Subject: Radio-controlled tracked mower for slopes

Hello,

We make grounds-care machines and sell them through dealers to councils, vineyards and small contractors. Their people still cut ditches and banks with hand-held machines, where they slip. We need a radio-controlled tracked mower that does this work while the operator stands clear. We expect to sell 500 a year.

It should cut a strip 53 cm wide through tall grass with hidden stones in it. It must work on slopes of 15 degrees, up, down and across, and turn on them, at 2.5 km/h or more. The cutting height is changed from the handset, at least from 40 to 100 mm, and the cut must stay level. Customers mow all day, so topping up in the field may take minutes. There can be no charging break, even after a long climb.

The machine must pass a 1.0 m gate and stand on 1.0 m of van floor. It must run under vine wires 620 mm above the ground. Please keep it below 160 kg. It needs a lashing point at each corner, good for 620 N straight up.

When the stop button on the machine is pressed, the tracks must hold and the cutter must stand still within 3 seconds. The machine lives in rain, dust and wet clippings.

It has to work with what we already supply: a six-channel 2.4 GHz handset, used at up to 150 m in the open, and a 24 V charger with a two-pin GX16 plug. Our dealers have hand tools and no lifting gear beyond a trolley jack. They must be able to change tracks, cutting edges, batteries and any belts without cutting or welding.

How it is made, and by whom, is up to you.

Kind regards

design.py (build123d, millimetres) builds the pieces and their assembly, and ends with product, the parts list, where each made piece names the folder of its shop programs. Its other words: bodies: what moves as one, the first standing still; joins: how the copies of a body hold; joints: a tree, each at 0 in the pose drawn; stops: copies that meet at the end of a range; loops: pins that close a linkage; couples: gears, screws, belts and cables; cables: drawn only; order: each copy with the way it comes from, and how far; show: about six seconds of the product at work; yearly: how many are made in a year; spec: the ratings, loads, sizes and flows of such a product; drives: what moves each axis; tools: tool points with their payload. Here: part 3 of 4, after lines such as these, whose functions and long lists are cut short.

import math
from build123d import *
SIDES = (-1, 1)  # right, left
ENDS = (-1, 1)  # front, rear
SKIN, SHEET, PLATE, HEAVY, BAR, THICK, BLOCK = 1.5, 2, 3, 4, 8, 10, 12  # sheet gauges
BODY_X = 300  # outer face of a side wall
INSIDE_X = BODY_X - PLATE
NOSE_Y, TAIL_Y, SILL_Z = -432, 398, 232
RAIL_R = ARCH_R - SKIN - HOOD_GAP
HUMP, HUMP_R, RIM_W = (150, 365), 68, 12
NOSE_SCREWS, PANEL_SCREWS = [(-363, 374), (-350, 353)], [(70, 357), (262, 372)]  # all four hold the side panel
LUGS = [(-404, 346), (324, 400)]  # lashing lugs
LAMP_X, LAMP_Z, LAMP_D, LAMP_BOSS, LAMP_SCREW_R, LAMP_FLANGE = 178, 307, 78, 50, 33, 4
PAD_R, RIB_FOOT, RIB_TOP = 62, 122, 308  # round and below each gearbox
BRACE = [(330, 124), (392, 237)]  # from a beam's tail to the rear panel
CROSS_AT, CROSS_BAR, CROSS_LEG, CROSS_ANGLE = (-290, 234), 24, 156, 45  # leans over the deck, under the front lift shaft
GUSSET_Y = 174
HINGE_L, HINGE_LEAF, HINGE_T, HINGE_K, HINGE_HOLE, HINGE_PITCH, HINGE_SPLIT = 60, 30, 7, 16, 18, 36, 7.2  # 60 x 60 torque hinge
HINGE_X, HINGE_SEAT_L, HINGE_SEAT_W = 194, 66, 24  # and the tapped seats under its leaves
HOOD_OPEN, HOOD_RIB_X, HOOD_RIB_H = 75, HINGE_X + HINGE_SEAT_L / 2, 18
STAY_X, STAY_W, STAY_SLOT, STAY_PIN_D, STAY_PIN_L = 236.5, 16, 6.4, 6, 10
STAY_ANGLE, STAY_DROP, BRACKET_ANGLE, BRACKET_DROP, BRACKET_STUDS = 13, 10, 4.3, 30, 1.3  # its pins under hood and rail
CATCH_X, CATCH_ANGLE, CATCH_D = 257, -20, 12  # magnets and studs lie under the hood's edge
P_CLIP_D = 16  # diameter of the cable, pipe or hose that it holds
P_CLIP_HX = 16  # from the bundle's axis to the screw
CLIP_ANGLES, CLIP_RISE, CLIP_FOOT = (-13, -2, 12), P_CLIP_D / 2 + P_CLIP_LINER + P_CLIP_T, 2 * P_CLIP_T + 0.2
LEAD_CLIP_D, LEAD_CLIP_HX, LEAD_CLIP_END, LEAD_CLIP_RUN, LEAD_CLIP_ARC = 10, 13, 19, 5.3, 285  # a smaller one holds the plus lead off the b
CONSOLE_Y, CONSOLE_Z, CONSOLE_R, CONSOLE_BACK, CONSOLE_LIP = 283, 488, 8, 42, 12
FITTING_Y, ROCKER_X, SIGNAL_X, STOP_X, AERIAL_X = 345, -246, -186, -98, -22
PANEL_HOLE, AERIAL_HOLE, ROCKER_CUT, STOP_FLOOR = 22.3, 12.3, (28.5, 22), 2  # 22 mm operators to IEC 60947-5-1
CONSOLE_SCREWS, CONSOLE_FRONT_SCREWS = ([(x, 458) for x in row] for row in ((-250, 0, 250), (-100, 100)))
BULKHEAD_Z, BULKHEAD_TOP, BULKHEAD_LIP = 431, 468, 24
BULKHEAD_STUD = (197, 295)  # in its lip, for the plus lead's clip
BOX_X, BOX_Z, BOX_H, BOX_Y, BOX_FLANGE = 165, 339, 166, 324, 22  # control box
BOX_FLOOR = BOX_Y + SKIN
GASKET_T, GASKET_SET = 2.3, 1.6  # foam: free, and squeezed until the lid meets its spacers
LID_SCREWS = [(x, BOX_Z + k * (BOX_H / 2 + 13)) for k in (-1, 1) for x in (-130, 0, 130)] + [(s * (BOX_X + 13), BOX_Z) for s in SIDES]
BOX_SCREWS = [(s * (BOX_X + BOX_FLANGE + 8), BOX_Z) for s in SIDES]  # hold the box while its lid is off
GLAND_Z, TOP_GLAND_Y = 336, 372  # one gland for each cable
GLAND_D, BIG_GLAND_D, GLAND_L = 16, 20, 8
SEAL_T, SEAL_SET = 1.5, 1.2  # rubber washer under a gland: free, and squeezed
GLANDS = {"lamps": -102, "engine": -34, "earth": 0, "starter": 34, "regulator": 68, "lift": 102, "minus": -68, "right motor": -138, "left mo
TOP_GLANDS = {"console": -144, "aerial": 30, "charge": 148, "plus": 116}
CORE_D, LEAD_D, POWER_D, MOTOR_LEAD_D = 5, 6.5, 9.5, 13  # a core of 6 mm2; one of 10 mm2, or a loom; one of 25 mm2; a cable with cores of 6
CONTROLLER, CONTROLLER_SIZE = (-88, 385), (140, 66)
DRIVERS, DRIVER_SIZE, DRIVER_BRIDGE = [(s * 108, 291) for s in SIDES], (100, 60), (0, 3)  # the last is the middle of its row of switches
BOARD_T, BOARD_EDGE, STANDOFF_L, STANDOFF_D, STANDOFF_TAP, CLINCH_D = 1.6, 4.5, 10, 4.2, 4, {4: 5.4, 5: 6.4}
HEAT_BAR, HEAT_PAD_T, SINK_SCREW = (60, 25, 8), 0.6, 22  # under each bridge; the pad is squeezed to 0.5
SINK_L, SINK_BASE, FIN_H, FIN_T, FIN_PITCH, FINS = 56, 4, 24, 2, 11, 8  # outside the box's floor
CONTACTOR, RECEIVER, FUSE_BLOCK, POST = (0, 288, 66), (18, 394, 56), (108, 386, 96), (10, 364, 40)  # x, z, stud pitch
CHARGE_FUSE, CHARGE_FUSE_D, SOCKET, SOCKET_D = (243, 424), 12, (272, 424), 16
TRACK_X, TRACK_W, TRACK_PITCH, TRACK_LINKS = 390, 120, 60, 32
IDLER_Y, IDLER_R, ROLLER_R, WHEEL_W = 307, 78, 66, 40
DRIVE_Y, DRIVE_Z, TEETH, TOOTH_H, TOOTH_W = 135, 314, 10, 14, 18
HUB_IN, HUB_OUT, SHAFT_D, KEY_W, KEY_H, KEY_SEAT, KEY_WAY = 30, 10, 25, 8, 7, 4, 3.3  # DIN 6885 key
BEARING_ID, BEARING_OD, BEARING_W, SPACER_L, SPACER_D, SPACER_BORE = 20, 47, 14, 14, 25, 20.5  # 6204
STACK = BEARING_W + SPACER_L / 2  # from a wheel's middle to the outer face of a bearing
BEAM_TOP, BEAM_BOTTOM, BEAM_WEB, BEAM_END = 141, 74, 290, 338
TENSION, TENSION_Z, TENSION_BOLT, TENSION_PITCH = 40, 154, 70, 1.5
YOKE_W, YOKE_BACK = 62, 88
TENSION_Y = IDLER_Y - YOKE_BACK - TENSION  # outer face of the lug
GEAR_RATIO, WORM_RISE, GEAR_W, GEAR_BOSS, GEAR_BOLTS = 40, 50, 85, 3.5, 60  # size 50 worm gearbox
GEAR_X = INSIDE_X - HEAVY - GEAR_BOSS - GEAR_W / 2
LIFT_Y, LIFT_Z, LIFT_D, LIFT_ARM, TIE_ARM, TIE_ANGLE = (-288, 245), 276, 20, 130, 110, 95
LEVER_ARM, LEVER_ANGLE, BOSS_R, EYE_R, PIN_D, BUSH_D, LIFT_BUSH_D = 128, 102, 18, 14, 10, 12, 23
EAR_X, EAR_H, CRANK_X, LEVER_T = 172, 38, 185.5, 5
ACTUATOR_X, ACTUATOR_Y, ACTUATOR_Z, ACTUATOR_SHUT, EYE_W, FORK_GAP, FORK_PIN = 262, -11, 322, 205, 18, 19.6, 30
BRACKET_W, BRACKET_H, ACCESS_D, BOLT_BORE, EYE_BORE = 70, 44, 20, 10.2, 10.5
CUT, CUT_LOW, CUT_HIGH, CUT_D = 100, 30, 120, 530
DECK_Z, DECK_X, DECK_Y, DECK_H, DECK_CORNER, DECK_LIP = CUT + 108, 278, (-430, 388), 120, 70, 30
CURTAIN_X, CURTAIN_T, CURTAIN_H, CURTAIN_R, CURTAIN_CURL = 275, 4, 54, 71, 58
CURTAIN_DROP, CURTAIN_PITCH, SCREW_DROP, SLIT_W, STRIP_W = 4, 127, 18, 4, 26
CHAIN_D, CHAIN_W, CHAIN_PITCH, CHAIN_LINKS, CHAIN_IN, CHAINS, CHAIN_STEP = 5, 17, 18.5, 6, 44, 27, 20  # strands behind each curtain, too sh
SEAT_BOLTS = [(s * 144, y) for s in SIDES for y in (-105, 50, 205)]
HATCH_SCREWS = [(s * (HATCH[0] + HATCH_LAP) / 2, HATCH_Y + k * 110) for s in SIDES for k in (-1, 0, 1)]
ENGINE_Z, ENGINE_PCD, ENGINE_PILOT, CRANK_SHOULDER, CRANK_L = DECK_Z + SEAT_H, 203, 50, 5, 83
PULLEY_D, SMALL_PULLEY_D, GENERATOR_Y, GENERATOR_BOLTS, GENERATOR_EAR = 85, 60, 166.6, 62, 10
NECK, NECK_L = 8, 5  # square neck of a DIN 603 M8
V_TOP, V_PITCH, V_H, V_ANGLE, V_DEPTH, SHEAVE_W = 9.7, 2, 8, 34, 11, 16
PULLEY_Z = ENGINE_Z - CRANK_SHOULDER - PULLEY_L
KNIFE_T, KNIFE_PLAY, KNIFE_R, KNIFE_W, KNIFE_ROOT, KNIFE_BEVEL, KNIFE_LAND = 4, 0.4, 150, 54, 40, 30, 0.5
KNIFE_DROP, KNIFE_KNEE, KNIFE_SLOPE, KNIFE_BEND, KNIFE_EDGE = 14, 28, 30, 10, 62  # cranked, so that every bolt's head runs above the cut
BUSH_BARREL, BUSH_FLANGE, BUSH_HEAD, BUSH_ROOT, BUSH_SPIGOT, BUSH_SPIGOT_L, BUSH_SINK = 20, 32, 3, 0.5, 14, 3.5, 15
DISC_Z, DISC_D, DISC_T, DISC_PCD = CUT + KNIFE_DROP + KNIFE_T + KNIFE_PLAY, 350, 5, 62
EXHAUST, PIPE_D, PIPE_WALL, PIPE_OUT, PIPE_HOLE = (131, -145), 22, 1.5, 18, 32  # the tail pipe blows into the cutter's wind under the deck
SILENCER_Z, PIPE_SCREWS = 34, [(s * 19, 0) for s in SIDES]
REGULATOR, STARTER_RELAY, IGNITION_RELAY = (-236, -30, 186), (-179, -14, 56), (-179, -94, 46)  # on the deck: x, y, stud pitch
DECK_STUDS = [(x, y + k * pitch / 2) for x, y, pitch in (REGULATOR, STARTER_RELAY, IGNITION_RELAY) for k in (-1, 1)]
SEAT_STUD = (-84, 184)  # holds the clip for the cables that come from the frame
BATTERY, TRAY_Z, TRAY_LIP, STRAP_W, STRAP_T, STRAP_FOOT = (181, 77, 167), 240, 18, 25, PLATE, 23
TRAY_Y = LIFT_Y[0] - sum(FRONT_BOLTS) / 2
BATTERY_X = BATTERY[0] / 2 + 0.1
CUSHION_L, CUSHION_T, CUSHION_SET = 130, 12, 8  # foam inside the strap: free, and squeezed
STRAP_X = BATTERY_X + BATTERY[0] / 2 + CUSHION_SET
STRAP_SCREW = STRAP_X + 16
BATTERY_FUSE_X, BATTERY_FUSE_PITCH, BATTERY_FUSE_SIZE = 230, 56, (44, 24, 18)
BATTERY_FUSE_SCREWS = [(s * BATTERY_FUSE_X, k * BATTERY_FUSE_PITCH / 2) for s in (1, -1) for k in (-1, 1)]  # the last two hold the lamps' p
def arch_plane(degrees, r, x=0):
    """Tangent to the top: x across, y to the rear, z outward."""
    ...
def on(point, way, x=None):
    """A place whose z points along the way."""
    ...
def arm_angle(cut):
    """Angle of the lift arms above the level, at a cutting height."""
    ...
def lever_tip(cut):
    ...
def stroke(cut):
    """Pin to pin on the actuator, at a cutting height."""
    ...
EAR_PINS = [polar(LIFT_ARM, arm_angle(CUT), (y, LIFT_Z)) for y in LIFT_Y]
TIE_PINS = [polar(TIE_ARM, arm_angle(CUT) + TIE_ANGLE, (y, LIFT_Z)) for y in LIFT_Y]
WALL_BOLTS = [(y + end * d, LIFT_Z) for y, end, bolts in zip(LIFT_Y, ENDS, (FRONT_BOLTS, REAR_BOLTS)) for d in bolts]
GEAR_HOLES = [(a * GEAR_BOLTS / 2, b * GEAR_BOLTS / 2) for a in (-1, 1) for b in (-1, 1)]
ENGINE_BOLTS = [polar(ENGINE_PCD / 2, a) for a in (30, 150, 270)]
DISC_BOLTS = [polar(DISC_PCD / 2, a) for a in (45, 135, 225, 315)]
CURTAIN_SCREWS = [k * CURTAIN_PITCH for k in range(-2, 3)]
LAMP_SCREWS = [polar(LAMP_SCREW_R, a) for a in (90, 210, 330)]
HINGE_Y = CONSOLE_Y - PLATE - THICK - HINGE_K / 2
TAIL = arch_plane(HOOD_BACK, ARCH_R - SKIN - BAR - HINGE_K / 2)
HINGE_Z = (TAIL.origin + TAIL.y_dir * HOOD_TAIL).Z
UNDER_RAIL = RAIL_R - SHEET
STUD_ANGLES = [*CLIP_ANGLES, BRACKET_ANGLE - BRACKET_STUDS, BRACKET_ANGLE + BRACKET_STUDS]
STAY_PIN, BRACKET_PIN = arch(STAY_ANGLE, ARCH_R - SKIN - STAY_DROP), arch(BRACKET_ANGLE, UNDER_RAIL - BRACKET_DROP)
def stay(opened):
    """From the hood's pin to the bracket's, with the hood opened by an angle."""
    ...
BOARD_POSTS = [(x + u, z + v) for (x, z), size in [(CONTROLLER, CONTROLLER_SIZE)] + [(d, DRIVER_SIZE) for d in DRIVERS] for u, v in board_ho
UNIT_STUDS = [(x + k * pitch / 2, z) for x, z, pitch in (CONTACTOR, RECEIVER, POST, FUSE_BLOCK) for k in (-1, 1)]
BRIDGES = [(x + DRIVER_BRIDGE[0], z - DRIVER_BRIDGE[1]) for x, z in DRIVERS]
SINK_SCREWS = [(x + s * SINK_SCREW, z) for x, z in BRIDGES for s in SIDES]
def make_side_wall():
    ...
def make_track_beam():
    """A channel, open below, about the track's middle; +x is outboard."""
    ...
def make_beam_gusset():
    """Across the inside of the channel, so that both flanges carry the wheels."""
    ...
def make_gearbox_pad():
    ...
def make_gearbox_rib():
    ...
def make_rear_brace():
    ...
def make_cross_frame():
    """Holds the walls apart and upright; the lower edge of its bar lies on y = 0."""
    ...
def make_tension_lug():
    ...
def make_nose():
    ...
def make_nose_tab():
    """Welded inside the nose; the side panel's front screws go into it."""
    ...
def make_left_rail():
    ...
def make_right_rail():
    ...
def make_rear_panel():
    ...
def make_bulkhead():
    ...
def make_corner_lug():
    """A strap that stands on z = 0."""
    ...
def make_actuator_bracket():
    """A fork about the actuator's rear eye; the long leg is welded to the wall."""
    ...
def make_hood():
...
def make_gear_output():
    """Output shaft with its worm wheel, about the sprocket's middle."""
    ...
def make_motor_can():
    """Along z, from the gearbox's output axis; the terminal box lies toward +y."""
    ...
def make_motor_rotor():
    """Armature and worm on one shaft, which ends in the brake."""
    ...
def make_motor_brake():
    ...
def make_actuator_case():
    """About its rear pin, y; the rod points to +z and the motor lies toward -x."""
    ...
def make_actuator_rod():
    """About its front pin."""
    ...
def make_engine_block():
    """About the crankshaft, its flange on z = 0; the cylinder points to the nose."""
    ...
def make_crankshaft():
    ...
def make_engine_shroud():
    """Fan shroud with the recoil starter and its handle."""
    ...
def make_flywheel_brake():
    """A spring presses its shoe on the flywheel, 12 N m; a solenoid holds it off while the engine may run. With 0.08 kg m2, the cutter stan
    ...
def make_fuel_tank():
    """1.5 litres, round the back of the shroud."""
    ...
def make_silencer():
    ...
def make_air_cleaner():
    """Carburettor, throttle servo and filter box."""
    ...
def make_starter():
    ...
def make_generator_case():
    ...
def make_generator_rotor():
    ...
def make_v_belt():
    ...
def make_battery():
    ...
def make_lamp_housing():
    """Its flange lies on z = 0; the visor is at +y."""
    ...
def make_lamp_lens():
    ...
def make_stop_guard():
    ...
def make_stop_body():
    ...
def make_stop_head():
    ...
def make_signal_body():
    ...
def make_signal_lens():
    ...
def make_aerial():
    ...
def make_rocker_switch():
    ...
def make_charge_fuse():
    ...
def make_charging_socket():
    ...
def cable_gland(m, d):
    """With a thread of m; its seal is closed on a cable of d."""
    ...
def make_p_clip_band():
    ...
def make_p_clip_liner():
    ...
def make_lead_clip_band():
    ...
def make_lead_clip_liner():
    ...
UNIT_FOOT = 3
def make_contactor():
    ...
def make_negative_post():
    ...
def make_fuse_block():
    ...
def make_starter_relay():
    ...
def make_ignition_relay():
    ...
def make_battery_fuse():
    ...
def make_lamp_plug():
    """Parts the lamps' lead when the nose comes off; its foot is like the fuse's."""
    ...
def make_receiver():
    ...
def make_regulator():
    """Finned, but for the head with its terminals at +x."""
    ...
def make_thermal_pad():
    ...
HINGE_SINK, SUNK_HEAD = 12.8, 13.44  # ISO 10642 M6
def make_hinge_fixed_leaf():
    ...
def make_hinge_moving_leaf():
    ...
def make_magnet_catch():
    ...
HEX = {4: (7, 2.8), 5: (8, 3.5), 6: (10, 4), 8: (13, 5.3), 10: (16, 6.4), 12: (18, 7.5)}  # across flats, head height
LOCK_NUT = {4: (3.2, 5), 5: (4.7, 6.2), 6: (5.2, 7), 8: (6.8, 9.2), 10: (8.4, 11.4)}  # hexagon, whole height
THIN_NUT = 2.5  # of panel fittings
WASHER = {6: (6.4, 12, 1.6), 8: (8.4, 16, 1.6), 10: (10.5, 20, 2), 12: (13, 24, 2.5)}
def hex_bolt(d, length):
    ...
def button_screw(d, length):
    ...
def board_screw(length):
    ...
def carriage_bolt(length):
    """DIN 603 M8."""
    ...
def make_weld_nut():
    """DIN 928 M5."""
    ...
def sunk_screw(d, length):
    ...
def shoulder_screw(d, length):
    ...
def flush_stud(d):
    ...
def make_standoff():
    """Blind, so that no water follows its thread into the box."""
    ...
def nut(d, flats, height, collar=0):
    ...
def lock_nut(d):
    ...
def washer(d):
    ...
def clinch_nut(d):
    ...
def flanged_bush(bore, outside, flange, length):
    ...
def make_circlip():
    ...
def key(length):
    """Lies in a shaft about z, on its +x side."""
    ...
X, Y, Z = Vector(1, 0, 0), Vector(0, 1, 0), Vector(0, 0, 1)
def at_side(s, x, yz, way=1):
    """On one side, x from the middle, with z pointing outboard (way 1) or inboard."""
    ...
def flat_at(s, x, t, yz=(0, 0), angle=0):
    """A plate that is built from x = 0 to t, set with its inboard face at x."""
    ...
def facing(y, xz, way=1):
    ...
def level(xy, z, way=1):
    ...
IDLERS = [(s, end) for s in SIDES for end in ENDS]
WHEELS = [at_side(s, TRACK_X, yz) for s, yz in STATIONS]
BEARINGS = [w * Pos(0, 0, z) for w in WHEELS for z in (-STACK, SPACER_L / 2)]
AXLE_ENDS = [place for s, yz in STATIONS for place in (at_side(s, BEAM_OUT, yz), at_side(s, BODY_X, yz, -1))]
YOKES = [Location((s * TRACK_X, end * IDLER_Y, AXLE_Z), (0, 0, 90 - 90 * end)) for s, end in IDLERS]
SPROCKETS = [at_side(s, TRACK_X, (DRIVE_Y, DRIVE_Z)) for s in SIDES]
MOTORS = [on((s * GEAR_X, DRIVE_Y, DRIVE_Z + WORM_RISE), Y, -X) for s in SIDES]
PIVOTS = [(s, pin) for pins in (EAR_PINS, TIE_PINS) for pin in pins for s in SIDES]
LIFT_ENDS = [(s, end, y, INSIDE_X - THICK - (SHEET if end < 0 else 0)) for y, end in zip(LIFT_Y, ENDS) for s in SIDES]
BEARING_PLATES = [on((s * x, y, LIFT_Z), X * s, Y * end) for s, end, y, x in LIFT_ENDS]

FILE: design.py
ROD_PIN, ROD_WAY = (ACTUATOR_X, *lever_tip(CUT)), (Vector(0, *lever_tip(CUT)) - Vector(0, ACTUATOR_Y, ACTUATOR_Z)).normalized()
ACTUATOR = on((ACTUATOR_X, ACTUATOR_Y, ACTUATOR_Z), ROD_WAY, X.cross(ROD_WAY))
FORK_PIN_X = ACTUATOR_X + FORK_PIN / 2  # its head lies inboard, where it can be drawn out
ENGINE, GENERATOR = Pos(0, 0, ENGINE_Z), Pos(0, GENERATOR_Y, ENGINE_Z)
KNIVES = [Location((s * KNIFE_R, 0, CUT), (0, 0, 90 - 90 * s)) for s in SIDES]
KNIFE_PIVOTS = [knife * Pos(0, 0, KNIFE_DROP) for knife in KNIVES]
PIPE = level(EXHAUST, ENGINE_Z + SILENCER_Z, -1)
CURTAINS = [Location((0, y, DECK_Z), (0, 0, 90 + 90 * end)) for y, end in zip(DECK_Y, ENDS)]
CHAIN_GUARDS = [p * Pos(0, CHAIN_IN, -SHEET) for p in CURTAINS]
LAMPS = [on((s * LAMP_X, NOSE_Y, LAMP_Z), -Y, X) for s in SIDES]
BOX = on((0, BOX_Y, BOX_Z), Y, X)
GLAND_PLACES = {name: level((x, TOP_GLAND_Y), BOX_Z + BOX_H / 2) for name, x in TOP_GLANDS.items()} | {name: facing(BOX_Y, (x, GLAND_Z), -1) for name, x in GLANDS.items()}
POWER_GLANDS, MOTOR_GLANDS = ([GLAND_PLACES[name] for name in names] for names in (("plus", "minus"), ("right motor", "left motor")))
LEAD_GLANDS = [place for name, place in GLAND_PLACES.items() if name not in ("plus", "minus", "right motor", "left motor")]
BOARD_Y = BOX_Y + STANDOFF_L
LID_Y = TAIL_Y + SHEET + GASKET_SET
STOP = Pos(STOP_X, FITTING_Y, CONSOLE_Z + STOP_FLOOR)
UNDER_CONSOLE = CONSOLE_Z - SHEET
FIXED_LEAVES = [on((s * HINGE_X, HINGE_Y, HINGE_Z), -Y, -Z) for s in SIDES]
MOVING_LEAVES = [on((s * HINGE_X, HINGE_Y, HINGE_Z), -TAIL.z_dir, TAIL.y_dir) for s in SIDES]
CATCHES = [Location(arch_plane(CATCH_ANGLE, RAIL_R, s * CATCH_X)) for s in SIDES]
HINGE_SCREWS = [leaf * Pos(side * HINGE_HOLE, k * HINGE_PITCH / 2, HINGE_T + (SUNK_HEAD - HINGE_SINK - HINGE_K) / 2)
                for side, leaves in ((1, FIXED_LEAVES), (-1, MOVING_LEAVES)) for leaf in leaves for k in (-1, 1)]
STAY_WAY = stay(0).normalized()
STAY_PINS = [at_side(s, HOOD_RIB_X + PLATE, STAY_PIN) for s in SIDES] + [at_side(s, STAY_BRACKET_X, BRACKET_PIN, -1) for s in SIDES]
BRACE_WAY = (Vector(0, *BRACE[1]) - Vector(0, *BRACE[0])).normalized()
BRACE_TOP = Vector(0, TAIL_Y - PLATE - BAR / 2 * BRACE_WAY.Z, BRACE[1][1])  # its corner meets the rear panel
TAB_X = INSIDE_X - SKIN - SHEET


def under_rail(s, angle, depth, x=CATCH_X, way=-1):
    """At an angle of the top and a depth below the rail, with x pointing outboard and z inward."""
    plane = arch_plane(angle, UNDER_RAIL - depth, s * x)
    return on(plane.origin, plane.z_dir * way, X * s)


CLIPS = [under_rail(s, angle, 0.03) * Location((P_CLIP_HX, 0, 0), (0, 0, 180)) for s in SIDES for angle in CLIP_ANGLES]
CLIPS += [Pos(SEAT_STUD[0] - P_CLIP_HX, SEAT_STUD[1], ENGINE_Z + 0.03)]
LEAD_CLIP = on((BULKHEAD_STUD[0] + LEAD_CLIP_HX, BULKHEAD_STUD[1], BULKHEAD_Z - 0.03), -Z, -X)
CUSHIONS = [*[level((s * BATTERY_X, TRAY_Y), TRAY_Z + BATTERY[2] + CUSHION_SET, -1) for s in SIDES], *[at_side(s, STRAP_X, (TRAY_Y, TRAY_Z + BATTERY[2] / 2), -1) for s in SIDES]]


def on_deck(unit_at):
    return Location((*unit_at[:2], DECK_Z), (0, 0, 90))


def copies(piece, places):
    return [place * piece for place in places]


if __name__ == "__main__":
    assembly = Compound(children=[
        *copies(make_side_wall(), [flat_at(s, INSIDE_X, PLATE) for s in SIDES]),  # Side wall
        *copies(make_track_beam(), [Location((s * TRACK_X, 0, 0), (0, 0, 90 - 90 * s)) for s in SIDES]),  # Track beam
        *copies(make_beam_gusset(), [Location((s * TRACK_X, end * GUSSET_Y, 0), (0, 0, 90 - 90 * s)) for s, end in IDLERS]),  # Beam gusset
        *copies(make_gearbox_pad(), [on((s * INSIDE_X, DRIVE_Y, DRIVE_Z), X * -s, Y * -s) for s in SIDES]),  # Gearbox pad
        *copies(make_gearbox_rib(), [on((s * INSIDE_X, DRIVE_Y + end * (PAD_R + BAR / 2), RIB_FOOT), Z, X * -s) for s, end in IDLERS]),  # Gearbox rib
        *copies(make_rear_brace(), [on(BRACE_TOP + X * (s * INSIDE_X), -BRACE_WAY, X * -s) for s in SIDES]),  # Rear brace
        Location((0, *CROSS_AT), (180 - CROSS_ANGLE, 0, 0)) * make_cross_frame(),  # Cross frame-1
        *copies(make_tension_lug(), [Location((s * TRACK_X, end * TENSION_Y, BEAM_TOP), (0, 0, 90 - 90 * end)) for s, end in IDLERS]),  # Tension lug
        Location() * make_right_rail(),  # Right rail-1
        Location() * make_left_rail(),  # Left rail-1
        Location() * make_rear_panel(),  # Rear panel-1
        *copies(clinch_nut(5), [facing(TAIL_Y - PLATE, xz, -1) for xz in LID_SCREWS + BOX_SCREWS + CONSOLE_SCREWS]),  # Rear nut
        Location() * make_bulkhead(),  # Bulkhead-1
        level(BULKHEAD_STUD, BULKHEAD_Z + PLATE, -1) * flush_stud(5),  # Bulkhead stud-1
        LEAD_CLIP * make_lead_clip_band(),  # Lead clip band-1
        LEAD_CLIP * make_lead_clip_liner(),  # Lead clip liner-1
        LEAD_CLIP * Pos(LEAD_CLIP_HX, 0, CLIP_FOOT) * lock_nut(5),  # Bulkhead nut-1
        *copies(make_corner_lug(), [on((s * BODY_X, *yz), X * s, Y) for s in SIDES for yz in LUGS]),  # Corner lug
        Pos(ACTUATOR_X, ACTUATOR_Y, ACTUATOR_Z) * make_actuator_bracket(),  # Actuator bracket-1
        *copies(make_side_panel(), [flat_at(s, INSIDE_X - SKIN, SKIN) for s in SIDES]),  # Side panel
        *copies(make_panel_rim(), [flat_at(s, INSIDE_X, RIM_W, HUMP) for s in SIDES]),  # Panel rim
        *copies(button_screw(5, 12), [at_side(s, BODY_X, yz) for s in SIDES for yz in PANEL_SCREWS]),  # Panel screw
        *copies(lock_nut(5), [at_side(s, INSIDE_X - SKIN, yz, -1) for s in SIDES for yz in PANEL_SCREWS]),  # Panel nut
        *copies(flush_stud(5), [under_rail(s, angle, -SHEET) for s in SIDES for angle in STUD_ANGLES]),  # Rail stud
        *copies(make_p_clip_band(), CLIPS),  # P-clip band
        *copies(make_p_clip_liner(), CLIPS),  # P-clip liner
        *copies(lock_nut(5), [under_rail(s, angle, CLIP_FOOT + 0.03 if angle in CLIP_ANGLES else PLATE + 0.33) for s in SIDES for angle in STUD_ANGLES]),  # Stud nut

        Location() * make_nose(),  # Nose-1
        *copies(make_nose_tab(), [flat_at(s, TAB_X, SHEET) for s in SIDES]),  # Nose tab
        *copies(clinch_nut(5), [at_side(s, TAB_X, yz, -1) for s in SIDES for yz in NOSE_SCREWS]),  # Nose nut
        *copies(button_screw(5, 10), [at_side(s, BODY_X, yz) for s in SIDES for yz in NOSE_SCREWS]),  # Nose screw
        *copies(make_lamp_housing(), LAMPS),  # Lamp housing
        *copies(make_lamp_lens(), LAMPS),  # Lamp lens
        *copies(button_screw(4, 12), [lamp * Pos(*xy, LAMP_FLANGE) for lamp in LAMPS for xy in LAMP_SCREWS]),  # Lamp screw
        *copies(lock_nut(4), [lamp * level(xy, -SHEET, -1) for lamp in LAMPS for xy in LAMP_SCREWS]),  # Lamp nut

        Location() * make_hood(),  # Hood-1
        *copies(make_hinge_fixed_leaf(), FIXED_LEAVES),  # Hinge fixed leaf
        *copies(make_hinge_moving_leaf(), MOVING_LEAVES),  # Hinge moving leaf
        *copies(make_hinge_block(), [leaf * Pos(HINGE_HOLE, 0, -HINGE_K / 2) for leaf in FIXED_LEAVES]),  # Hinge block
        *copies(make_hinge_pad(), [leaf * Pos(-HINGE_HOLE, 0, -HINGE_K / 2) for leaf in MOVING_LEAVES]),  # Hinge pad
        *copies(sunk_screw(6, 14), HINGE_SCREWS),  # Hinge screw
        *copies(make_hood_rib(), [flat_at(s, HOOD_RIB_X, PLATE) for s in SIDES]),  # Hood rib
        *copies(make_hood_stay(), [on((s * (STAY_X + PLATE / 2), *STAY_PIN), X, STAY_WAY) for s in SIDES]),  # Hood stay
        *copies(make_stay_bracket(), [under_rail(s, BRACKET_ANGLE, BRACKET_SAG, STAY_BRACKET_X, 1) for s in SIDES]),  # Stay bracket
        *copies(shoulder_screw(STAY_PIN_D, STAY_PIN_L), STAY_PINS),  # Stay pin
        *copies(make_weld_nut(), [pin * level((0, 0), -PLATE, -1) for pin in STAY_PINS[2:]]),  # Weld nut
        *copies(lock_nut(5), [pin * level((0, 0), -PLATE, -1) for pin in STAY_PINS[:2]]),  # Stay nut
        *copies(make_magnet_catch(), CATCHES),  # Magnet catch

        Location() * make_console(),  # Console-1
        *copies(clinch_nut(5), [facing(CONSOLE_Y + SHEET, xz) for xz in CONSOLE_FRONT_SCREWS]),  # Console nut
        *copies(button_screw(5, 8), [facing(TAIL_Y + SHEET, xz) for xz in CONSOLE_SCREWS] + [facing(CONSOLE_Y - PLATE, xz, -1) for xz in CONSOLE_FRONT_SCREWS]),  # Console screw
        Pos(0, 0, -STOP_FLOOR) * STOP * make_stop_guard(),  # Stop guard-1
        STOP * make_stop_body(),  # Stop button body-1
        STOP * make_stop_head(),  # Stop button head-1
        *copies(nut(22, 26, THIN_NUT), [level((x, FITTING_Y), UNDER_CONSOLE, -1) for x in (STOP_X, SIGNAL_X)]),  # Fixing nut
        Pos(SIGNAL_X, FITTING_Y, CONSOLE_Z) * make_signal_body(),  # Running lamp body-1
        Pos(SIGNAL_X, FITTING_Y, CONSOLE_Z) * make_signal_lens(),  # Running lamp lens-1
        Pos(AERIAL_X, FITTING_Y, CONSOLE_Z) * make_aerial(),  # Aerial-1
        *copies(nut(12, 15, THIN_NUT), [level((AERIAL_X, FITTING_Y), UNDER_CONSOLE, -1), *[c * level((0, 0), -SHEET - 0.05, -1) for c in CATCHES], facing(TAIL_Y - PLATE, CHARGE_FUSE, -1)]),  # Thin nut
        Location((ROCKER_X, FITTING_Y, CONSOLE_Z), (0, 0, 90)) * make_rocker_switch(),  # Main switch-1
        facing(TAIL_Y, CHARGE_FUSE) * make_charge_fuse(),  # Charge fuse-1
        facing(TAIL_Y, SOCKET) * make_charging_socket(),  # Charging socket-1
        facing(TAIL_Y - PLATE, SOCKET, -1) * nut(SOCKET_D, 19, THIN_NUT),  # Socket nut-1

        BOX * make_control_box(),  # Control box-1
        *copies(make_box_end(), [BOX * flat_at(s, BOX_X - SKIN, SKIN) for s in SIDES]),  # Box end
        facing(TAIL_Y, (0, BOX_Z)) * make_box_flange(),  # Box flange-1
        *copies(button_screw(5, 8), [facing(TAIL_Y + SHEET, xz) for xz in BOX_SCREWS]),  # Box screw
        *copies(make_standoff(), [facing(BOX_Y, xz) for xz in BOARD_POSTS]),  # Standoff
        *copies(flush_stud(4), [facing(BOX_Y, xz) for xz in UNIT_STUDS]),  # Box stud
        facing(BOARD_Y, CONTROLLER) * make_controller_board(),  # Controller board-1

        *copies(make_driver_board(), [facing(BOARD_Y, xz) for xz in DRIVERS]),  # Driver board
        *copies(board_screw(5), [facing(BOARD_Y + BOARD_T, xz) for xz in BOARD_POSTS]),  # Board screw
        *copies(board_screw(8), [facing(BOARD_Y + BOARD_T, xz) for xz in BRIDGES]),  # Bridge screw
        *copies(make_heat_bar(), [facing(BOX_FLOOR, xz) for xz in BRIDGES]),  # Heat bar
        *copies(make_thermal_pad(), [facing(BOX_FLOOR + HEAT_BAR[2], xz) for xz in BRIDGES]),  # Thermal pad
        *copies(make_heat_sink(), [Location((x, BOX_Y, z), (0, 0, 180)) for x, z in BRIDGES]),  # Heat sink
        *copies(button_screw(4, 12), [facing(BOX_Y - SINK_BASE, xz, -1) for xz in SINK_SCREWS]),  # Sink screw
        facing(BOX_FLOOR, CONTACTOR) * make_contactor(),  # Contactor-1
        facing(BOX_FLOOR, RECEIVER) * make_receiver(),  # Receiver-1
        facing(BOX_FLOOR, FUSE_BLOCK) * make_fuse_block(),  # Fuse block-1
        facing(BOX_FLOOR, POST) * make_negative_post(),  # Negative post-1
        *copies(lock_nut(4), [facing(BOX_FLOOR + UNIT_FOOT, xz) for xz in UNIT_STUDS]),  # Unit nut
        *copies(sleeve(GLAND_D + 5, GLAND_D, SEAL_T), LEAD_GLANDS + POWER_GLANDS),  # Gland seal
        *copies(cable_gland(GLAND_D, LEAD_D), [place * Pos(0, 0, SEAL_SET) for place in LEAD_GLANDS]),  # Cable gland
        *copies(cable_gland(GLAND_D, POWER_D), [place * Pos(0, 0, SEAL_SET) for place in POWER_GLANDS]),  # Power gland
        *copies(nut(GLAND_D, 22, 5), [place * level((0, 0), -SKIN, -1) for place in LEAD_GLANDS + POWER_GLANDS]),  # Gland nut
        *copies(sleeve(BIG_GLAND_D + 5, BIG_GLAND_D, SEAL_T), MOTOR_GLANDS),  # Motor gland seal
        *copies(cable_gland(BIG_GLAND_D, MOTOR_LEAD_D), [place * Pos(0, 0, SEAL_SET) for place in MOTOR_GLANDS]),  # Motor gland
        *copies(nut(BIG_GLAND_D, 26, 5), [place * level((0, 0), -SKIN, -1) for place in MOTOR_GLANDS]),  # Motor gland nut
        facing(LID_Y, (0, BOX_Z), -1) * make_lid_gasket(),  # Lid gasket-1
        *copies(washer(6), [facing(TAIL_Y + SHEET, xz) for xz in LID_SCREWS]),  # Lid spacer
        facing(LID_Y, (0, BOX_Z)) * make_box_lid(),  # Box lid-1
        *copies(button_screw(5, 12), [facing(LID_Y + SHEET, xz) for xz in LID_SCREWS]),  # Lid screw

        Pos(0, TRAY_Y, TRAY_Z) * make_battery_tray(),  # Battery tray-1
        *copies(make_battery(), [Pos(s * BATTERY_X, TRAY_Y, TRAY_Z) for s in SIDES]),  # Battery
        Pos(0, TRAY_Y, TRAY_Z) * make_battery_strap(),  # Battery strap-1
        *copies(make_battery_cushion(), CUSHIONS),  # Battery cushion
        *copies(clinch_nut(5), [level((s * STRAP_SCREW, TRAY_Y), TRAY_Z - SHEET, -1) for s in SIDES]),  # Tray nut
        *copies(button_screw(5, 8), [level((s * STRAP_SCREW, TRAY_Y), TRAY_Z + STRAP_T) for s in SIDES]),  # Strap screw
        Location((BATTERY_FUSE_X, TRAY_Y, TRAY_Z), (0, 0, 90)) * make_battery_fuse(),  # Battery fuse-1
        Location((-BATTERY_FUSE_X, TRAY_Y, TRAY_Z), (0, 0, 90)) * make_lamp_plug(),  # Lamp plug-1
        *copies(clinch_nut(4), [level((x, TRAY_Y + y), TRAY_Z - SHEET, -1) for x, y in BATTERY_FUSE_SCREWS]),  # Fuse nut
        *copies(button_screw(4, 8), [level((x, TRAY_Y + y), TRAY_Z + UNIT_FOOT) for x, y in BATTERY_FUSE_SCREWS]),  # Fuse screw

        *copies(make_gear_case(), [Pos(s * GEAR_X, DRIVE_Y, DRIVE_Z) for s in SIDES]),  # Gear case
        *copies(make_gear_output(), SPROCKETS),  # Gear output
        *copies(make_motor_can(), MOTORS),  # Track motor
        *copies(make_motor_rotor(), MOTORS),  # Motor rotor
        *copies(make_motor_brake(), MOTORS),  # Motor brake
        *copies(hex_bolt(8, 20), [at_side(s, BODY_X, (DRIVE_Y + y, DRIVE_Z + z)) for s in SIDES for y, z in GEAR_HOLES]),  # Gearbox bolt
        *copies(key(SPROCKET_KEY[0]), [p * Pos(0, 0, SPROCKET_KEY[1]) for p in SPROCKETS]),  # Sprocket key
        *copies(make_sprocket(), SPROCKETS),  # Sprocket
        *copies(make_end_washer(), [p * Pos(0, 0, HUB_OUT) for p in SPROCKETS] + [level((0, 0), DISC_Z, -1)]),  # End washer
        *copies(hex_bolt(10, 25), [p * Pos(0, 0, HUB_OUT + BAR) for p in SPROCKETS]),  # Sprocket bolt
        *copies(make_track(), [Pos(s * TRACK_X, 0, 0) for s in SIDES]),  # Track

        *copies(make_idler(), WHEELS[:4]),  # Idler
        *copies(make_roller(), WHEELS[4:]),  # Roller
        *copies(make_axle(), WHEELS),  # Axle
        *copies(sleeve(28.6, BEARING_ID, BEARING_W), BEARINGS),  # Bearing inner ring
        *copies(sleeve(BEARING_OD, 29.2, BEARING_W), BEARINGS),  # Bearing outer ring
        *copies(make_wheel_spacer(), [w * Pos(0, 0, z) for w in WHEELS for z in (-SPACER_L / 2, STACK)]),  # Wheel spacer
        *copies(make_circlip(), [w * Pos(0, 0, STACK + 0.05) for w in WHEELS]),  # Circlip
        *copies(washer(12), AXLE_ENDS),  # Axle washer
        *copies(hex_bolt(12, 25), [p * Pos(0, 0, WASHER[12][2]) for p in AXLE_ENDS]),  # Axle bolt
        *copies(make_yoke_back(), YOKES),  # Yoke back
        *copies(make_yoke_arm(), [yoke * flat_at(s, YOKE_W / 2 - HEAVY, HEAVY) for yoke in YOKES for s in SIDES]),  # Yoke arm
        *copies(hex_bolt(10, TENSION_BOLT), [facing(end * (IDLER_Y - YOKE_BACK - TENSION_BOLT), (s * TRACK_X, TENSION_Z), -end) for s, end in IDLERS]),  # Tension bolt
        *copies(nut(10, HEX[10][0], LOCK_NUT[10][0]), [facing(end * (TENSION_Y - THICK), (s * TRACK_X, TENSION_Z), -end) for s, end in IDLERS]),  # Tension nut

        *copies(make_lift_shaft(), [on((0, y, LIFT_Z), X) for y in LIFT_Y]),  # Lift shaft
        *copies(make_bell_crank(), [flat_at(s, CRANK_X, BAR, (y, LIFT_Z), arm_angle(CUT)) for y in LIFT_Y for s in SIDES]),  # Bell crank
        *copies(make_actuator_lever(), [Pos(ACTUATOR_X, 0, 0) * flat_at(s, FORK_GAP / 2, LEVER_T, (LIFT_Y[0], LIFT_Z), arm_angle(CUT) + LEVER_ANGLE) for s in SIDES]),  # Actuator lever
        *copies(flanged_bush(PIN_D, BUSH_D, 18, 9), [at_side(s, CRANK_X, pin, -1) for s, pin in PIVOTS]),  # Pivot bush
        *copies(shoulder_screw(PIN_D, 10), [at_side(s, EAR_X + BLOCK, pin) for s, pin in PIVOTS]),  # Pivot screw
        *copies(make_tie_rod(), [flat_at(s, EAR_X, BLOCK, TIE_PINS[0]) for s in SIDES]),  # Tie rod
        *copies(make_front_bearing_plate(), BEARING_PLATES[:2]),  # Front bearing plate
        *copies(make_rear_bearing_plate(), BEARING_PLATES[2:]),  # Rear bearing plate
        *copies(flanged_bush(LIFT_D, LIFT_BUSH_D, 30, 11.5), [at_side(s, x, (y, LIFT_Z), -1) for s, end, y, x in LIFT_ENDS]),  # Shaft bush
        *copies(button_screw(8, 16), [at_side(s, BODY_X, yz) for s in SIDES for yz in WALL_BOLTS]),  # Plate screw
        ACTUATOR * make_actuator_case(),  # Actuator case-1
        ACTUATOR * Pos(0, 0, stroke(CUT)) * make_actuator_rod(),  # Actuator rod-1
        at_side(1, FORK_PIN_X, ROD_PIN[1:], -1) * shoulder_screw(PIN_D, FORK_PIN),  # Fork pin-1
        at_side(1, FORK_PIN_X, ROD_PIN[1:]) * washer(8),  # Fork washer-1
        at_side(1, FORK_PIN_X + WASHER[8][2], ROD_PIN[1:]) * lock_nut(8),  # Fork nut-1
        *copies(make_eye_spacer(), [Pos(ACTUATOR_X, 0, 0) * at_side(s, BRACKET_W / 2 - HEAVY, (ACTUATOR_Y, ACTUATOR_Z), -1) for s in SIDES]),  # Eye spacer
        at_side(1, BODY_X, (ACTUATOR_Y, ACTUATOR_Z)) * hex_bolt(10, 90),  # Eye bolt-1
        at_side(1, ACTUATOR_X - BRACKET_W / 2, (ACTUATOR_Y, ACTUATOR_Z), -1) * lock_nut(10),  # Eye nut-1

        Pos(0, 0, DECK_Z) * make_deck(),  # Deck-1
        Pos(0, 0, DECK_Z - SHEET) * make_cutter_ring(),  # Cutter ring-1
        *copies(make_belt_hatch(), [Location((0, 0, DECK_Z - 1.5 * SHEET), (0, 90 - 90 * s, 0)) for s in SIDES]),  # Belt hatch
        *copies(clinch_nut(5), [level(xy, DECK_Z) for xy in HATCH_SCREWS]),  # Hatch nut
        *copies(button_screw(5, 8), [level(xy, DECK_Z - 2 * SHEET, -1) for xy in HATCH_SCREWS]),  # Hatch screw
        *copies(make_deck_ear(), [flat_at(s, EAR_X, BLOCK, (y, DECK_Z)) for y, z in EAR_PINS for s in SIDES]),  # Deck ear
        *copies(make_curtain(), [p * Pos(0, 0, -CURTAIN_DROP) for p in CURTAINS]),  # Curtain
        *copies(make_curtain_strip(), [p * Pos(0, -CURTAIN_T, -SCREW_DROP) for p in CURTAINS]),  # Curtain strip
        *copies(button_screw(6, 16), [p * facing(-CURTAIN_T - SHEET, (x, -SCREW_DROP), -1) for p in CURTAINS for x in CURTAIN_SCREWS]),  # Curtain screw
        *copies(lock_nut(6), [p * facing(SHEET, (x, -SCREW_DROP)) for p in CURTAINS for x in CURTAIN_SCREWS]),  # Curtain nut
        *copies(make_chain_guard(), CHAIN_GUARDS),  # Chain guard
        Pos(0, 0, DECK_Z) * make_engine_seat(),  # Engine seat-1
        *copies(hex_bolt(8, 16), [level(xy, DECK_Z - SHEET, -1) for xy in SEAT_BOLTS]),  # Seat bolt
        *copies(lock_nut(8), [level(xy, DECK_Z + PLATE) for xy in SEAT_BOLTS]),  # Seat nut
        ENGINE * make_engine_block(),  # Engine block-1
        ENGINE * make_crankshaft(),  # Crankshaft-1
        ENGINE * make_engine_shroud(),  # Engine shroud-1
        ENGINE * make_fuel_tank(),  # Fuel tank-1
        ENGINE * make_silencer(),  # Silencer-1
        ENGINE * make_air_cleaner(),  # Air cleaner-1
        ENGINE * make_starter(),  # Starter-1
        ENGINE * make_flywheel_brake(),  # Flywheel brake-1
        PIPE * make_tail_pipe(),  # Tail pipe-1
        PIPE * make_pipe_flange(),  # Pipe flange-1
        *copies(button_screw(5, 10), [PIPE * Pos(*xy, PLATE) for xy in PIPE_SCREWS]),  # Pipe screw
        on_deck(REGULATOR) * make_regulator(),  # Regulator-1
        on_deck(STARTER_RELAY) * make_starter_relay(),  # Starter relay-1
        on_deck(IGNITION_RELAY) * make_ignition_relay(),  # Ignition relay-1
        *copies(flush_stud(5), [level(xy, DECK_Z - SHEET) for xy in DECK_STUDS] + [level(SEAT_STUD, ENGINE_Z - PLATE)]),  # Deck stud
        *copies(lock_nut(5), [level(xy, DECK_Z + UNIT_FOOT) for xy in DECK_STUDS] + [level(SEAT_STUD, ENGINE_Z + CLIP_FOOT + 0.03)]),  # Deck nut
        *copies(hex_bolt(8, 20), [level(xy, ENGINE_Z - PLATE, -1) for xy in ENGINE_BOLTS]),  # Engine bolt
        GENERATOR * make_generator_case(),  # Generator case-1
        GENERATOR * make_generator_rotor(),  # Generator rotor-1
        *copies(carriage_bolt(30), [GENERATOR * level((s * GENERATOR_BOLTS, 0), -PLATE, -1) for s in SIDES]),  # Generator bolt
        *copies(washer(8), [GENERATOR * Pos(s * GENERATOR_BOLTS, 0, GENERATOR_EAR) for s in SIDES]),  # Generator washer
        *copies(lock_nut(8), [GENERATOR * Pos(s * GENERATOR_BOLTS, 0, GENERATOR_EAR + WASHER[8][2]) for s in SIDES]),  # Generator nut
        Pos(0, 0, PULLEY_Z + SHEAVE_W / 2) * make_v_belt(),  # V-belt-1
        ENGINE * Pos(0, 0, CRANK_KEY[1]) * key(CRANK_KEY[0]),  # Crank key-1
        Pos(0, 0, PULLEY_Z) * make_crank_pulley(),  # Crank pulley-1
        Pos(0, 0, DISC_Z) * make_blade_adapter(),  # Blade adapter-1
        level((0, 0), DISC_Z - BAR, -1) * hex_bolt(10, 80),  # Blade bolt-1
        Pos(0, 0, DISC_Z) * make_cutter_disc(),  # Cutter disc-1
        *copies(hex_bolt(8, 16), [level(xy, DISC_Z, -1) for xy in DISC_BOLTS]),  # Disc bolt
        *copies(make_knife(), KNIVES),  # Knife
        *copies(make_knife_bush(), KNIFE_PIVOTS),  # Knife bush
        *copies(hex_bolt(10, 30), [k * level((0, 0), -BUSH_HEAD, -1) for k in KNIFE_PIVOTS]),  # Knife bolt
        *copies(washer(10), [k * Pos(0, 0, KNIFE_T + KNIFE_PLAY + DISC_T) for k in KNIFE_PIVOTS]),  # Knife washer
        *copies(lock_nut(10), [k * Pos(0, 0, KNIFE_T + KNIFE_PLAY + DISC_T + WASHER[10][2]) for k in KNIFE_PIVOTS]),  # Knife nut
    ])


# ---------------------------------------------------------------- product
GREY, DARK, RED, BLACK, ZINC = "#58595b paint", "#2d2e30 paint", "#c8373c paint", "#1b1b1d paint", "zinc steel"
MILD, STRONG, DRAWN, FREE_CUT = "mild steel S235", "structural steel S355", "steel DC01", "free-cutting steel 11SMnPb30"
LIGHT, STAINLESS = "aluminium 5052-H32", "stainless steel 304"
MOTOR_UNIT = "DC motor 24 V 600 W with 40:1 worm gearbox of size 50 and spring-applied brake"
ENGINE_UNIT = "single-cylinder petrol mower motor 224 cc 4.5 kW, vertical 25 mm shaft, 24 V starter, flywheel brake with 24 V release, spark arrester"
GENERATOR_UNIT = "permanent-magnet generator 28 V 1500 W with SPZ pulley"
ACTUATOR_UNIT = "linear actuator 24 V 1500 N, 100 mm stroke, 10 mm eyes, with limit switches"
CLIP_UNIT, LEAD_CLIP_UNIT = (f"rubber-lined steel P-clip DIN 3016 for {d} mm, long legs, M5" for d in (P_CLIP_D, LEAD_CLIP_D))
LAMP_UNIT, SIGNAL_UNIT = "LED lamp 24 V 9 W IP67", "pilot lamp 22 mm 24 V 0.5 W, red"
STOP_UNIT, HINGE_UNIT = "emergency stop button 22 mm, 2 NC 24 V 10 A, twist to release", "torque hinge 60 x 60, 5 N m, for M6"


def made(name, material, finish, *threads):
    return {name: {"folder": name.lower().replace(" ", "_"), "material": material, "finish": finish, **({"threads": list(threads)} if threads else {})}}


def bought(name, sold_as, material, finish, grams, *threads, **more):
    return {name: {"bought": sold_as, "material": material, "finish": finish, "grams": grams, **({"threads": list(threads)} if threads else {}), **more}}


def thread(d, pitch, start, end, male=False):
    """Between two points, or two heights on z."""
    start, end = (list(p) if isinstance(p, tuple) else [0, 0, p] for p in (start, end))
    return {"male": male, "d": d, "pitch": pitch, "from": start, "to": end}


def some(name, *numbers):
    return [f"{name}-{n}" for n in numbers]


def span(name, first, last):
    return some(name, *range(first, last + 1))


def each(n, *names):
    return [f"{name}-{n}" for name in names]


def pair(n, *names):
    """The two copies that belong to wheel n."""
    return [copy for name in names for copy in some(name, 2 * n - 1, 2 * n)]


def put(copies, way=None, travel=60):
    return {"put": copies, **({"from": list(way), "travel": travel} if way else {})}


def along(copies, *moves):
    return {"put": copies, "path": [list(move) for move in moves]}


def group(name, *steps):
    return {"group": name, "steps": list(steps)}


def hinge(name, base, point, axis, limits=None, **more):
    return {"name": name, "type": "hinge", "on": base, "moves": name, "at": list(point), "axis": list(axis), **({"range": limits} if limits else {}), **more}


PIECES = [
    made("Side wall", STRONG, DARK), made("Track beam", STRONG, DARK), made("Beam gusset", MILD, DARK), made("Gearbox pad", MILD, DARK),
    made("Gearbox rib", MILD, DARK), made("Rear brace", MILD, DARK), made("Cross frame", MILD, DARK),
    made("Tension lug", MILD, DARK, thread(10, TENSION_PITCH, (0, 0, TENSION_Z - BEAM_TOP), (0, -THICK, TENSION_Z - BEAM_TOP))),
    made("Right rail", DRAWN, GREY), made("Left rail", DRAWN, GREY), made("Rear panel", MILD, DARK), made("Bulkhead", MILD, DARK), made("Hinge block", MILD, DARK),
    made("Corner lug", MILD, DARK), made("Actuator bracket", MILD, DARK), made("Nose", DRAWN, GREY), made("Nose tab", DRAWN, GREY),
    made("Side panel", DRAWN, RED), made("Panel rim", DRAWN, RED), made("Console", DRAWN, BLACK),
    made("Hood", DRAWN, RED), made("Hood rib", MILD, RED), made("Hinge pad", MILD, RED), made("Hood stay", MILD, ZINC), made("Stay bracket", MILD, ZINC),
    made("Control box", LIGHT, BLACK), made("Box end", LIGHT, BLACK), made("Box flange", LIGHT, BLACK), made("Box lid", LIGHT, BLACK), made("Lid gasket", "foam", "black rubber"),
    made("Controller board", "FR4", "green plastic"), made("Driver board", "FR4", "green plastic"),
    made("Battery tray", DRAWN, DARK), made("Battery strap", MILD, ZINC), made("Battery cushion", "foam", "black rubber"),
    made("Sprocket", "cast iron", BLACK), made("Idler", "aluminium A356", BLACK), made("Roller", "aluminium A356", BLACK),
    made("Axle", FREE_CUT, ZINC), made("Wheel spacer", MILD, ZINC), made("Yoke back", MILD, BLACK), made("Yoke arm", MILD, BLACK), made("End washer", STRONG, ZINC),
    made("Lift shaft", STRONG, ZINC), made("Bell crank", MILD, ZINC), made("Actuator lever", MILD, ZINC), made("Tie rod", MILD, ZINC),
    made("Front bearing plate", MILD, ZINC), made("Rear bearing plate", MILD, ZINC), made("Eye spacer", MILD, DARK),
    made("Deck", MILD, BLACK), made("Cutter ring", DRAWN, BLACK), made("Deck ear", MILD, BLACK), made("Belt hatch", MILD, BLACK),
    made("Curtain", "rubber EPDM", "black rubber"), made("Curtain strip", DRAWN, BLACK), made("Engine seat", MILD, BLACK),
    made("Crank pulley", "steel C45", ZINC), made("Blade adapter", "steel C45", ZINC),
    made("Cutter disc", STRONG, ZINC), made("Knife", "alloy steel 42CrMo4", "blackened steel"), made("Knife bush", "case-hardening steel 16MnCr5", "blackened steel"),
    made("Tail pipe", STAINLESS, "stainless steel"), made("Pipe flange", STAINLESS, "stainless steel"),
    made("Heat bar", "aluminium 6061-T6", "aluminium"), made("Heat sink", "aluminium 6063-T6", "black aluminium"),

    bought("Track", "rubber track 120 x 60 x 32, steel cords", "rubber", "#1e1e20 rubber", 6000),
    bought("Gear case", MOTOR_UNIT, "aluminium A380", "aluminium", 2100,
           *[thread(8, 1.25, (s * (GEAR_W / 2 + GEAR_BOSS), y, z), (s * (GEAR_W / 2 + GEAR_BOSS - 18), y, z)) for s in SIDES for y, z in GEAR_HOLES]),
    bought("Gear output", MOTOR_UNIT, "steel C45", "steel", 1600, thread(10, 1.5, OUTPUT_END, OUTPUT_END - 26)),
    bought("Track motor", MOTOR_UNIT, MILD, BLACK, 1500), bought("Motor rotor", MOTOR_UNIT, "steel C45", "steel", 1200),
    bought("Motor brake", MOTOR_UNIT, MILD, ZINC, 500),
    bought("Engine block", ENGINE_UNIT, "aluminium A380", "aluminium", 6200, *[thread(8, 1.25, (*xy, 0), (*xy, 20)) for xy in ENGINE_BOLTS]),
    bought("Crankshaft", ENGINE_UNIT, "steel C45", "steel", 4400, thread(10, 1.5, -CRANK_L, 32 - CRANK_L)),
    bought("Engine shroud", ENGINE_UNIT, "PP", "#b82a2a plastic", 900), bought("Fuel tank", ENGINE_UNIT, "HDPE", "black plastic", 400),
    bought("Silencer", ENGINE_UNIT, DRAWN, "blackened steel", 800, *[thread(5, 0.8, *[(EXHAUST[0] + x, EXHAUST[1], SILENCER_Z + z) for z in (0, 10)]) for x, y in PIPE_SCREWS]),
    bought("Air cleaner", ENGINE_UNIT, "PP", "black plastic", 600), bought("Starter", ENGINE_UNIT, MILD, ZINC, 900), bought("Flywheel brake", ENGINE_UNIT, MILD, ZINC, 400),
    bought("Starter relay", "starter relay 24 V 100 A, sealed", "PA6", "black plastic", 130), bought("Ignition relay", "changeover relay 24 V 30 A, sealed", "PA6", "black plastic", 40),
    bought("Generator case", GENERATOR_UNIT, "aluminium A380", "aluminium", 2100),
    bought("Generator bolt", "carriage bolt M8 x 30, DIN 603, class 8.8, zinc plated", "zinc steel", ZINC, 16.5, thread(8, 1.25, -NECK_L, -30, True)),
    bought("Generator rotor", GENERATOR_UNIT, "steel C45", "steel", 1300), bought("V-belt", "V-belt XPZ 562", "rubber", "black rubber", 35),
    bought("Actuator case", ACTUATOR_UNIT, "aluminium A380", "aluminium", 720), bought("Actuator rod", ACTUATOR_UNIT, "stainless steel 304", "chrome", 280),
    bought("Battery", "sealed lead battery 12 V 20 Ah", "ABS", "black plastic", 5500),
    bought("Lamp housing", LAMP_UNIT, "aluminium A380", BLACK, 110), bought("Lamp lens", LAMP_UNIT, "PC", "#9a9ca0 plastic", 10),
    bought("Stop guard", "guard for a 40 mm emergency stop button", "PC", "#d9c235 plastic", 20),
    bought("Stop button body", STOP_UNIT, "PA6", "black plastic", 35, thread(22, 1, 0, -16, True)),
    bought("Stop button head", STOP_UNIT, "PA6", "#d23a3f plastic", 15),
    bought("Running lamp body", SIGNAL_UNIT, "PA6", "black plastic", 15, thread(22, 1, 0, -16, True)), bought("Running lamp lens", SIGNAL_UNIT, "PC", "#d23a3f plastic", 5),
    bought("Aerial", "puck aerial 2.4 GHz, M12 stud", "ABS", "black plastic", 45, thread(12, 1, 0, -14, True)),
    bought("Main switch", "rocker switch 24 V 16 A IP65, 22 x 28.5 cut-out", "PA6", "#3a3b3e plastic", 15),
    bought("Charge fuse", "panel fuse holder M12 x 1 with 7.5 A fuse", "PA6", "black plastic", 8, thread(CHARGE_FUSE_D, 1, 0, -12, True)),
    bought("Battery fuse", "MIDI fuse holder with 125 A fuse", "PA6", "black plastic", 35),
    bought("Lamp plug", "sealed two-pole plug and socket 24 V 10 A, on a foot for M4", "PA6", "black plastic", 30),
    bought("Fuse block", "fuse block with two buses: 50 A, 50 A and 60 A on one, 60 A and 10 A on the other", "PA6", "black plastic", 240),
    bought("Charging socket", "GX16 socket, 2 pins, 24 V 5 A", "zinc", "chrome", 15, thread(SOCKET_D, 1, 0, -14, True)),
    bought("Fixing nut", "fixing nut M22 x 1", "PA6", "black plastic", 0.6, thread(22, 1, 0, THIN_NUT)),
    bought("Thin nut", "thin nut M12 x 1", "brass C360", "chrome", 1.7, thread(12, 1, 0, THIN_NUT)),
    bought("Socket nut", "thin nut M16 x 1", "brass C360", "chrome", 2.3, thread(SOCKET_D, 1, 0, THIN_NUT)),
    *[bought(name, f"cable gland M16 x 1.5 IP68, for {grip} mm", "PA6", "black plastic", 6, thread(GLAND_D, 1.5, 0, -GLAND_L, True))
      for name, grip in (("Cable gland", "2 to 7"), ("Power gland", "4.5 to 10"))],
    bought("Standoff", "blind self-clinching standoff M3 x 10, for a hole of 4.2", "zinc steel", ZINC, 0.9, thread(3, 0.5, STANDOFF_L, STANDOFF_L - STANDOFF_TAP)),
    bought("Gland seal", "sealing washer for M16 glands, 16 x 21 x 1.5, EPDM", "rubber EPDM", "black rubber", 0.3),
    bought("Gland nut", "gland nut M16 x 1.5", "PA6", "black plastic", 2, thread(GLAND_D, 1.5, 0, 5)),
    bought("Motor gland", "cable gland M20 x 1.5 IP68, for 7 to 13 mm", "PA6", "black plastic", 10, thread(BIG_GLAND_D, 1.5, 0, -GLAND_L, True)),
    bought("Motor gland seal", "sealing washer for M20 glands, 20 x 25 x 1.5, EPDM", "rubber EPDM", "black rubber", 0.3),
    bought("Motor gland nut", "gland nut M20 x 1.5", "PA6", "black plastic", 2.5, thread(BIG_GLAND_D, 1.5, 0, 5)),
    bought("Thermal pad", "insulating thermal pad 60 x 25 x 0.6, 3 W/mK", "silicone", "grey rubber", 2),
    bought("Weld nut", "square weld nut DIN 928 M5", MILD, ZINC, 1.9, thread(5, 0.8, 0, 4.2)),
    bought("Chain guard", "chain guard, 27 strands of 5 mm short-link steel chain welded to a flat bar 540 x 20 x 2, plain", MILD, BLACK, 1800),
    bought("P-clip band", CLIP_UNIT, "zinc steel", ZINC, 6.8), bought("P-clip liner", CLIP_UNIT, "rubber", "black rubber", 1.7, flexible=True),
    bought("Lead clip band", LEAD_CLIP_UNIT, "zinc steel", ZINC, 5), bought("Lead clip liner", LEAD_CLIP_UNIT, "rubber", "black rubber", 1.1, flexible=True),
    bought("Contactor", "DC contactor 24 V 150 A", "PA6", "black plastic", 260), bought("Receiver", "radio receiver 2.4 GHz, 6 channels, 5 V", "ABS", "black plastic", 20),
    bought("Regulator", "finned MOSFET rectifier and charge regulator 28 V 50 A IP67", "aluminium A380", "aluminium", 1000),
    bought("Negative post", "insulated power post M8, 200 A", "PA6", "black plastic", 45),
    bought("Hinge fixed leaf", HINGE_UNIT, "zinc", BLACK, 125), bought("Hinge moving leaf", HINGE_UNIT, "zinc", BLACK, 83),
    bought("Magnet catch", "magnetic catch M12 x 1, 5 N", MILD, ZINC, 8, thread(CATCH_D, 1, 0, -14, True)),
    bought("Pivot bush", "flanged composite bush ISO 3547 10 x 12 x 9, dry-running", "phosphor bronze", "bronze", 3),
    bought("Shaft bush", "flanged composite bush ISO 3547 20 x 23 x 11.5, dry-running", "phosphor bronze", "bronze", 13),
    bought("Pivot screw", "shoulder screw ISO 7379 10 x 10, M8", "alloy steel 42CrMo4", "blackened steel", 20, thread(8, 1.25, -2.8, -13, True)),
    bought("Fork pin", f"shoulder screw ISO 7379 10 x {FORK_PIN}, M8", "alloy steel 42CrMo4", "blackened steel", 32, thread(8, 1.25, -2.8, -13, True)),
    bought("Stay pin", "shoulder screw ISO 7379 6 x 10, M5", "alloy steel 42CrMo4", "blackened steel", 6, thread(5, 0.8, -2.4, -9.5, True)),
    bought("Eye bolt", "hexagon bolt ISO 4014 M10 x 90, 8.8", "steel C45", ZINC, 66, thread(10, 1.5, -64, -90, True)),
    bought("Circlip", "circlip DIN 472 47 x 1.75", "spring steel", "blackened steel", 6, flexible=True),
    bought("Sprocket key", "parallel key DIN 6885 A 8 x 7 x 32", "steel C45", "steel", 13),
    bought("Crank key", "parallel key DIN 6885 A 8 x 7 x 63", "steel C45", "steel", 27),
]
STANDARD = {
    "ISO7380 M4x8": ["Fuse screw"], "ISO7380 M4x12": ["Lamp screw", "Sink screw"], "ISO7380 M5x8": ["Console screw", "Strap screw", "Box screw", "Hatch screw"],
    "ISO7380 M5x10": ["Nose screw", "Pipe screw"], "ISO7380 M5x12": ["Panel screw", "Lid screw"], "ISO7380 M6x16": ["Curtain screw"], "ISO7380 M8x16": ["Plate screw"],
    "ISO10642 M6x14": ["Hinge screw"], "ISO7045 M3x5": ["Board screw"], "ISO7045 M3x8": ["Bridge screw"],
    "ISO4017 M8x16": ["Seat bolt", "Disc bolt"], "ISO4017 M8x20": ["Gearbox bolt", "Engine bolt"], "ISO4017 M10x25": ["Sprocket bolt"], "ISO4017 M10x30": ["Knife bolt"],
    f"ISO4017 M10x{TENSION_BOLT}": ["Tension bolt"], "ISO4017 M10x80": ["Blade bolt"], "ISO4017 M12x25": ["Axle bolt"],
    "ISO4032 M10": ["Tension nut"], "ISO10511 M4": ["Lamp nut", "Unit nut"], "ISO7040 M5": ["Panel nut", "Stud nut", "Stay nut", "Deck nut", "Bulkhead nut"], "ISO7040 M6": ["Curtain nut"],
    "ISO7040 M8": ["Fork nut", "Seat nut", "Generator nut"], "ISO7040 M10": ["Eye nut", "Knife nut"],
    "ISO7089 M6": ["Lid spacer"], "ISO7089 M8": ["Fork washer", "Generator washer"], "ISO7089 M10": ["Knife washer"], "ISO7089 M12": ["Axle washer"],
    "CLINCH M4": ["Fuse nut"], "CLINCH M5": ["Rear nut", "Nose nut", "Console nut", "Tray nut", "Hatch nut"],
    "STUD M4x12": ["Box stud"], "STUD M5x12": ["Rail stud", "Deck stud", "Bulkhead stud"], "BEARING 6204-2RS": ["Bearing inner ring", "Bearing outer ring"],
}

HAND = {-1: "right", 1: "left"}
NUMBERED = list(enumerate(SIDES, 1))
WHEEL_NAMES = [f"{HAND[s]} {'front' if end < 0 else 'rear'} idler" for s, end in IDLERS] + [f"{HAND[s]} roller" for s in SIDES]
ENGINE_PARTS = each(1, "Engine block", "Engine shroud", "Fuel tank", "Silencer", "Air cleaner", "Starter", "Flywheel brake")
DECK_UNITS = each(1, "Regulator", "Starter relay", "Ignition relay")
ARM_RANGE = [arm_angle(cut) - arm_angle(CUT) for cut in (CUT_LOW, CUT_HIGH)]
ROD_TILTS = [ROD_WAY.get_signed_angle(Vector(0, *lever_tip(cut)) - Vector(0, ACTUATOR_Y, ACTUATOR_Z), X) for cut in range(CUT_LOW, CUT_HIGH + 1)]
STAY_SWING = HOOD_OPEN + stay(0).get_signed_angle(stay(HOOD_OPEN), X)

BODIES = {
    "frame": some("Side wall", 1, 2),
    "hood": ["Hood-1", *pair(1, "Hood rib", "Hinge pad", "Hinge moving leaf", "Stay pin", "Stay nut"), *span("Hinge screw", 5, 8)],
    "stop button": ["Stop button head-1"],
    "front shaft": ["Lift shaft-1", *span("Bell crank", 1, 2), *span("Actuator lever", 1, 2), *some("Pivot bush", 1, 2, 5, 6), *each(1, "Fork pin", "Fork washer", "Fork nut")],
    "rear shaft": ["Lift shaft-2", *span("Bell crank", 3, 4), *some("Pivot bush", 3, 4, 7, 8)],
    "actuator": ["Actuator case-1"],
    "cutting height": ["Actuator rod-1"],
    "deck": [*each(1, "Deck", "Cutter ring", "Engine seat", "Generator case", "Tail pipe", "Pipe flange"), *ENGINE_PARTS, *DECK_UNITS, *span("Deck ear", 1, 4), *span("Pivot screw", 1, 4),
             *pair(1, "Belt hatch", "Pipe screw", "Generator bolt", "Generator washer", "Generator nut"), *span("Deck stud", 1, 7), *span("Deck nut", 1, 7), *each(7, "P-clip band", "P-clip liner"),
             *pair(1, "Curtain", "Curtain strip", "Chain guard"), *span("Curtain screw", 1, 10), *span("Curtain nut", 1, 10), *span("Seat bolt", 1, 6), *span("Seat nut", 1, 6),
             *span("Hatch nut", 1, 6), *span("Hatch screw", 1, 6), *span("Engine bolt", 1, 3), "V-belt-1"],
    "cutter": [*each(1, "Crankshaft", "Crank key", "Crank pulley", "Blade adapter", "Blade bolt", "Cutter disc"), "End washer-3", *span("Disc bolt", 1, 4),
               *pair(1, "Knife bush", "Knife bolt", "Knife washer", "Knife nut")],
    "generator": ["Generator rotor-1"],
}
JOINTS = [
    hinge("hood", "frame", (0, HINGE_Y, HINGE_Z), -X, [0, HOOD_OPEN], holds_by=each(1, "Hinge fixed leaf", "Hinge moving leaf")),
    {"name": "stop button", "type": "slide", "on": "frame", "moves": "stop button", "at": list(STOP.position), "axis": list(-Z), "range": [0, 5],
     "holds_by": each(1, "Stop button body", "Stop button head")},
    hinge("front shaft", "frame", (0, LIFT_Y[0], LIFT_Z), X, ARM_RANGE),
    hinge("rear shaft", "frame", (0, LIFT_Y[1], LIFT_Z), X, ARM_RANGE),
    hinge("deck", "front shaft", (0, *EAR_PINS[0]), -X, ARM_RANGE),
    hinge("actuator", "frame", (ACTUATOR_X, ACTUATOR_Y, ACTUATOR_Z), X, [min(ROD_TILTS), max(ROD_TILTS)]),
    {"name": "cutting height", "type": "slide", "on": "actuator", "moves": "cutting height", "at": list(ROD_PIN), "axis": list(ROD_WAY),
     "range": [round(stroke(cut) - stroke(CUT), 1) for cut in (CUT_LOW, CUT_HIGH)]},
    hinge("cutter", "deck", (0, 0, ENGINE_Z), -Z),
    hinge("generator", "deck", (0, GENERATOR_Y, ENGINE_Z), -Z),
]
STOPS = [{"joint": "hood", "at": 0, "between": ["Hood-1", "Magnet catch-1"]}, {"joint": "hood", "at": HOOD_OPEN, "between": ["Hood stay-1", "Stay pin-3"]}]
LOOPS = [{"between": ["cutting height", "front shaft"], "at": list(ROD_PIN), "axis": list(X)}, {"between": ["deck", "rear shaft"], "at": [0, *EAR_PINS[1]], "axis": list(X)}]
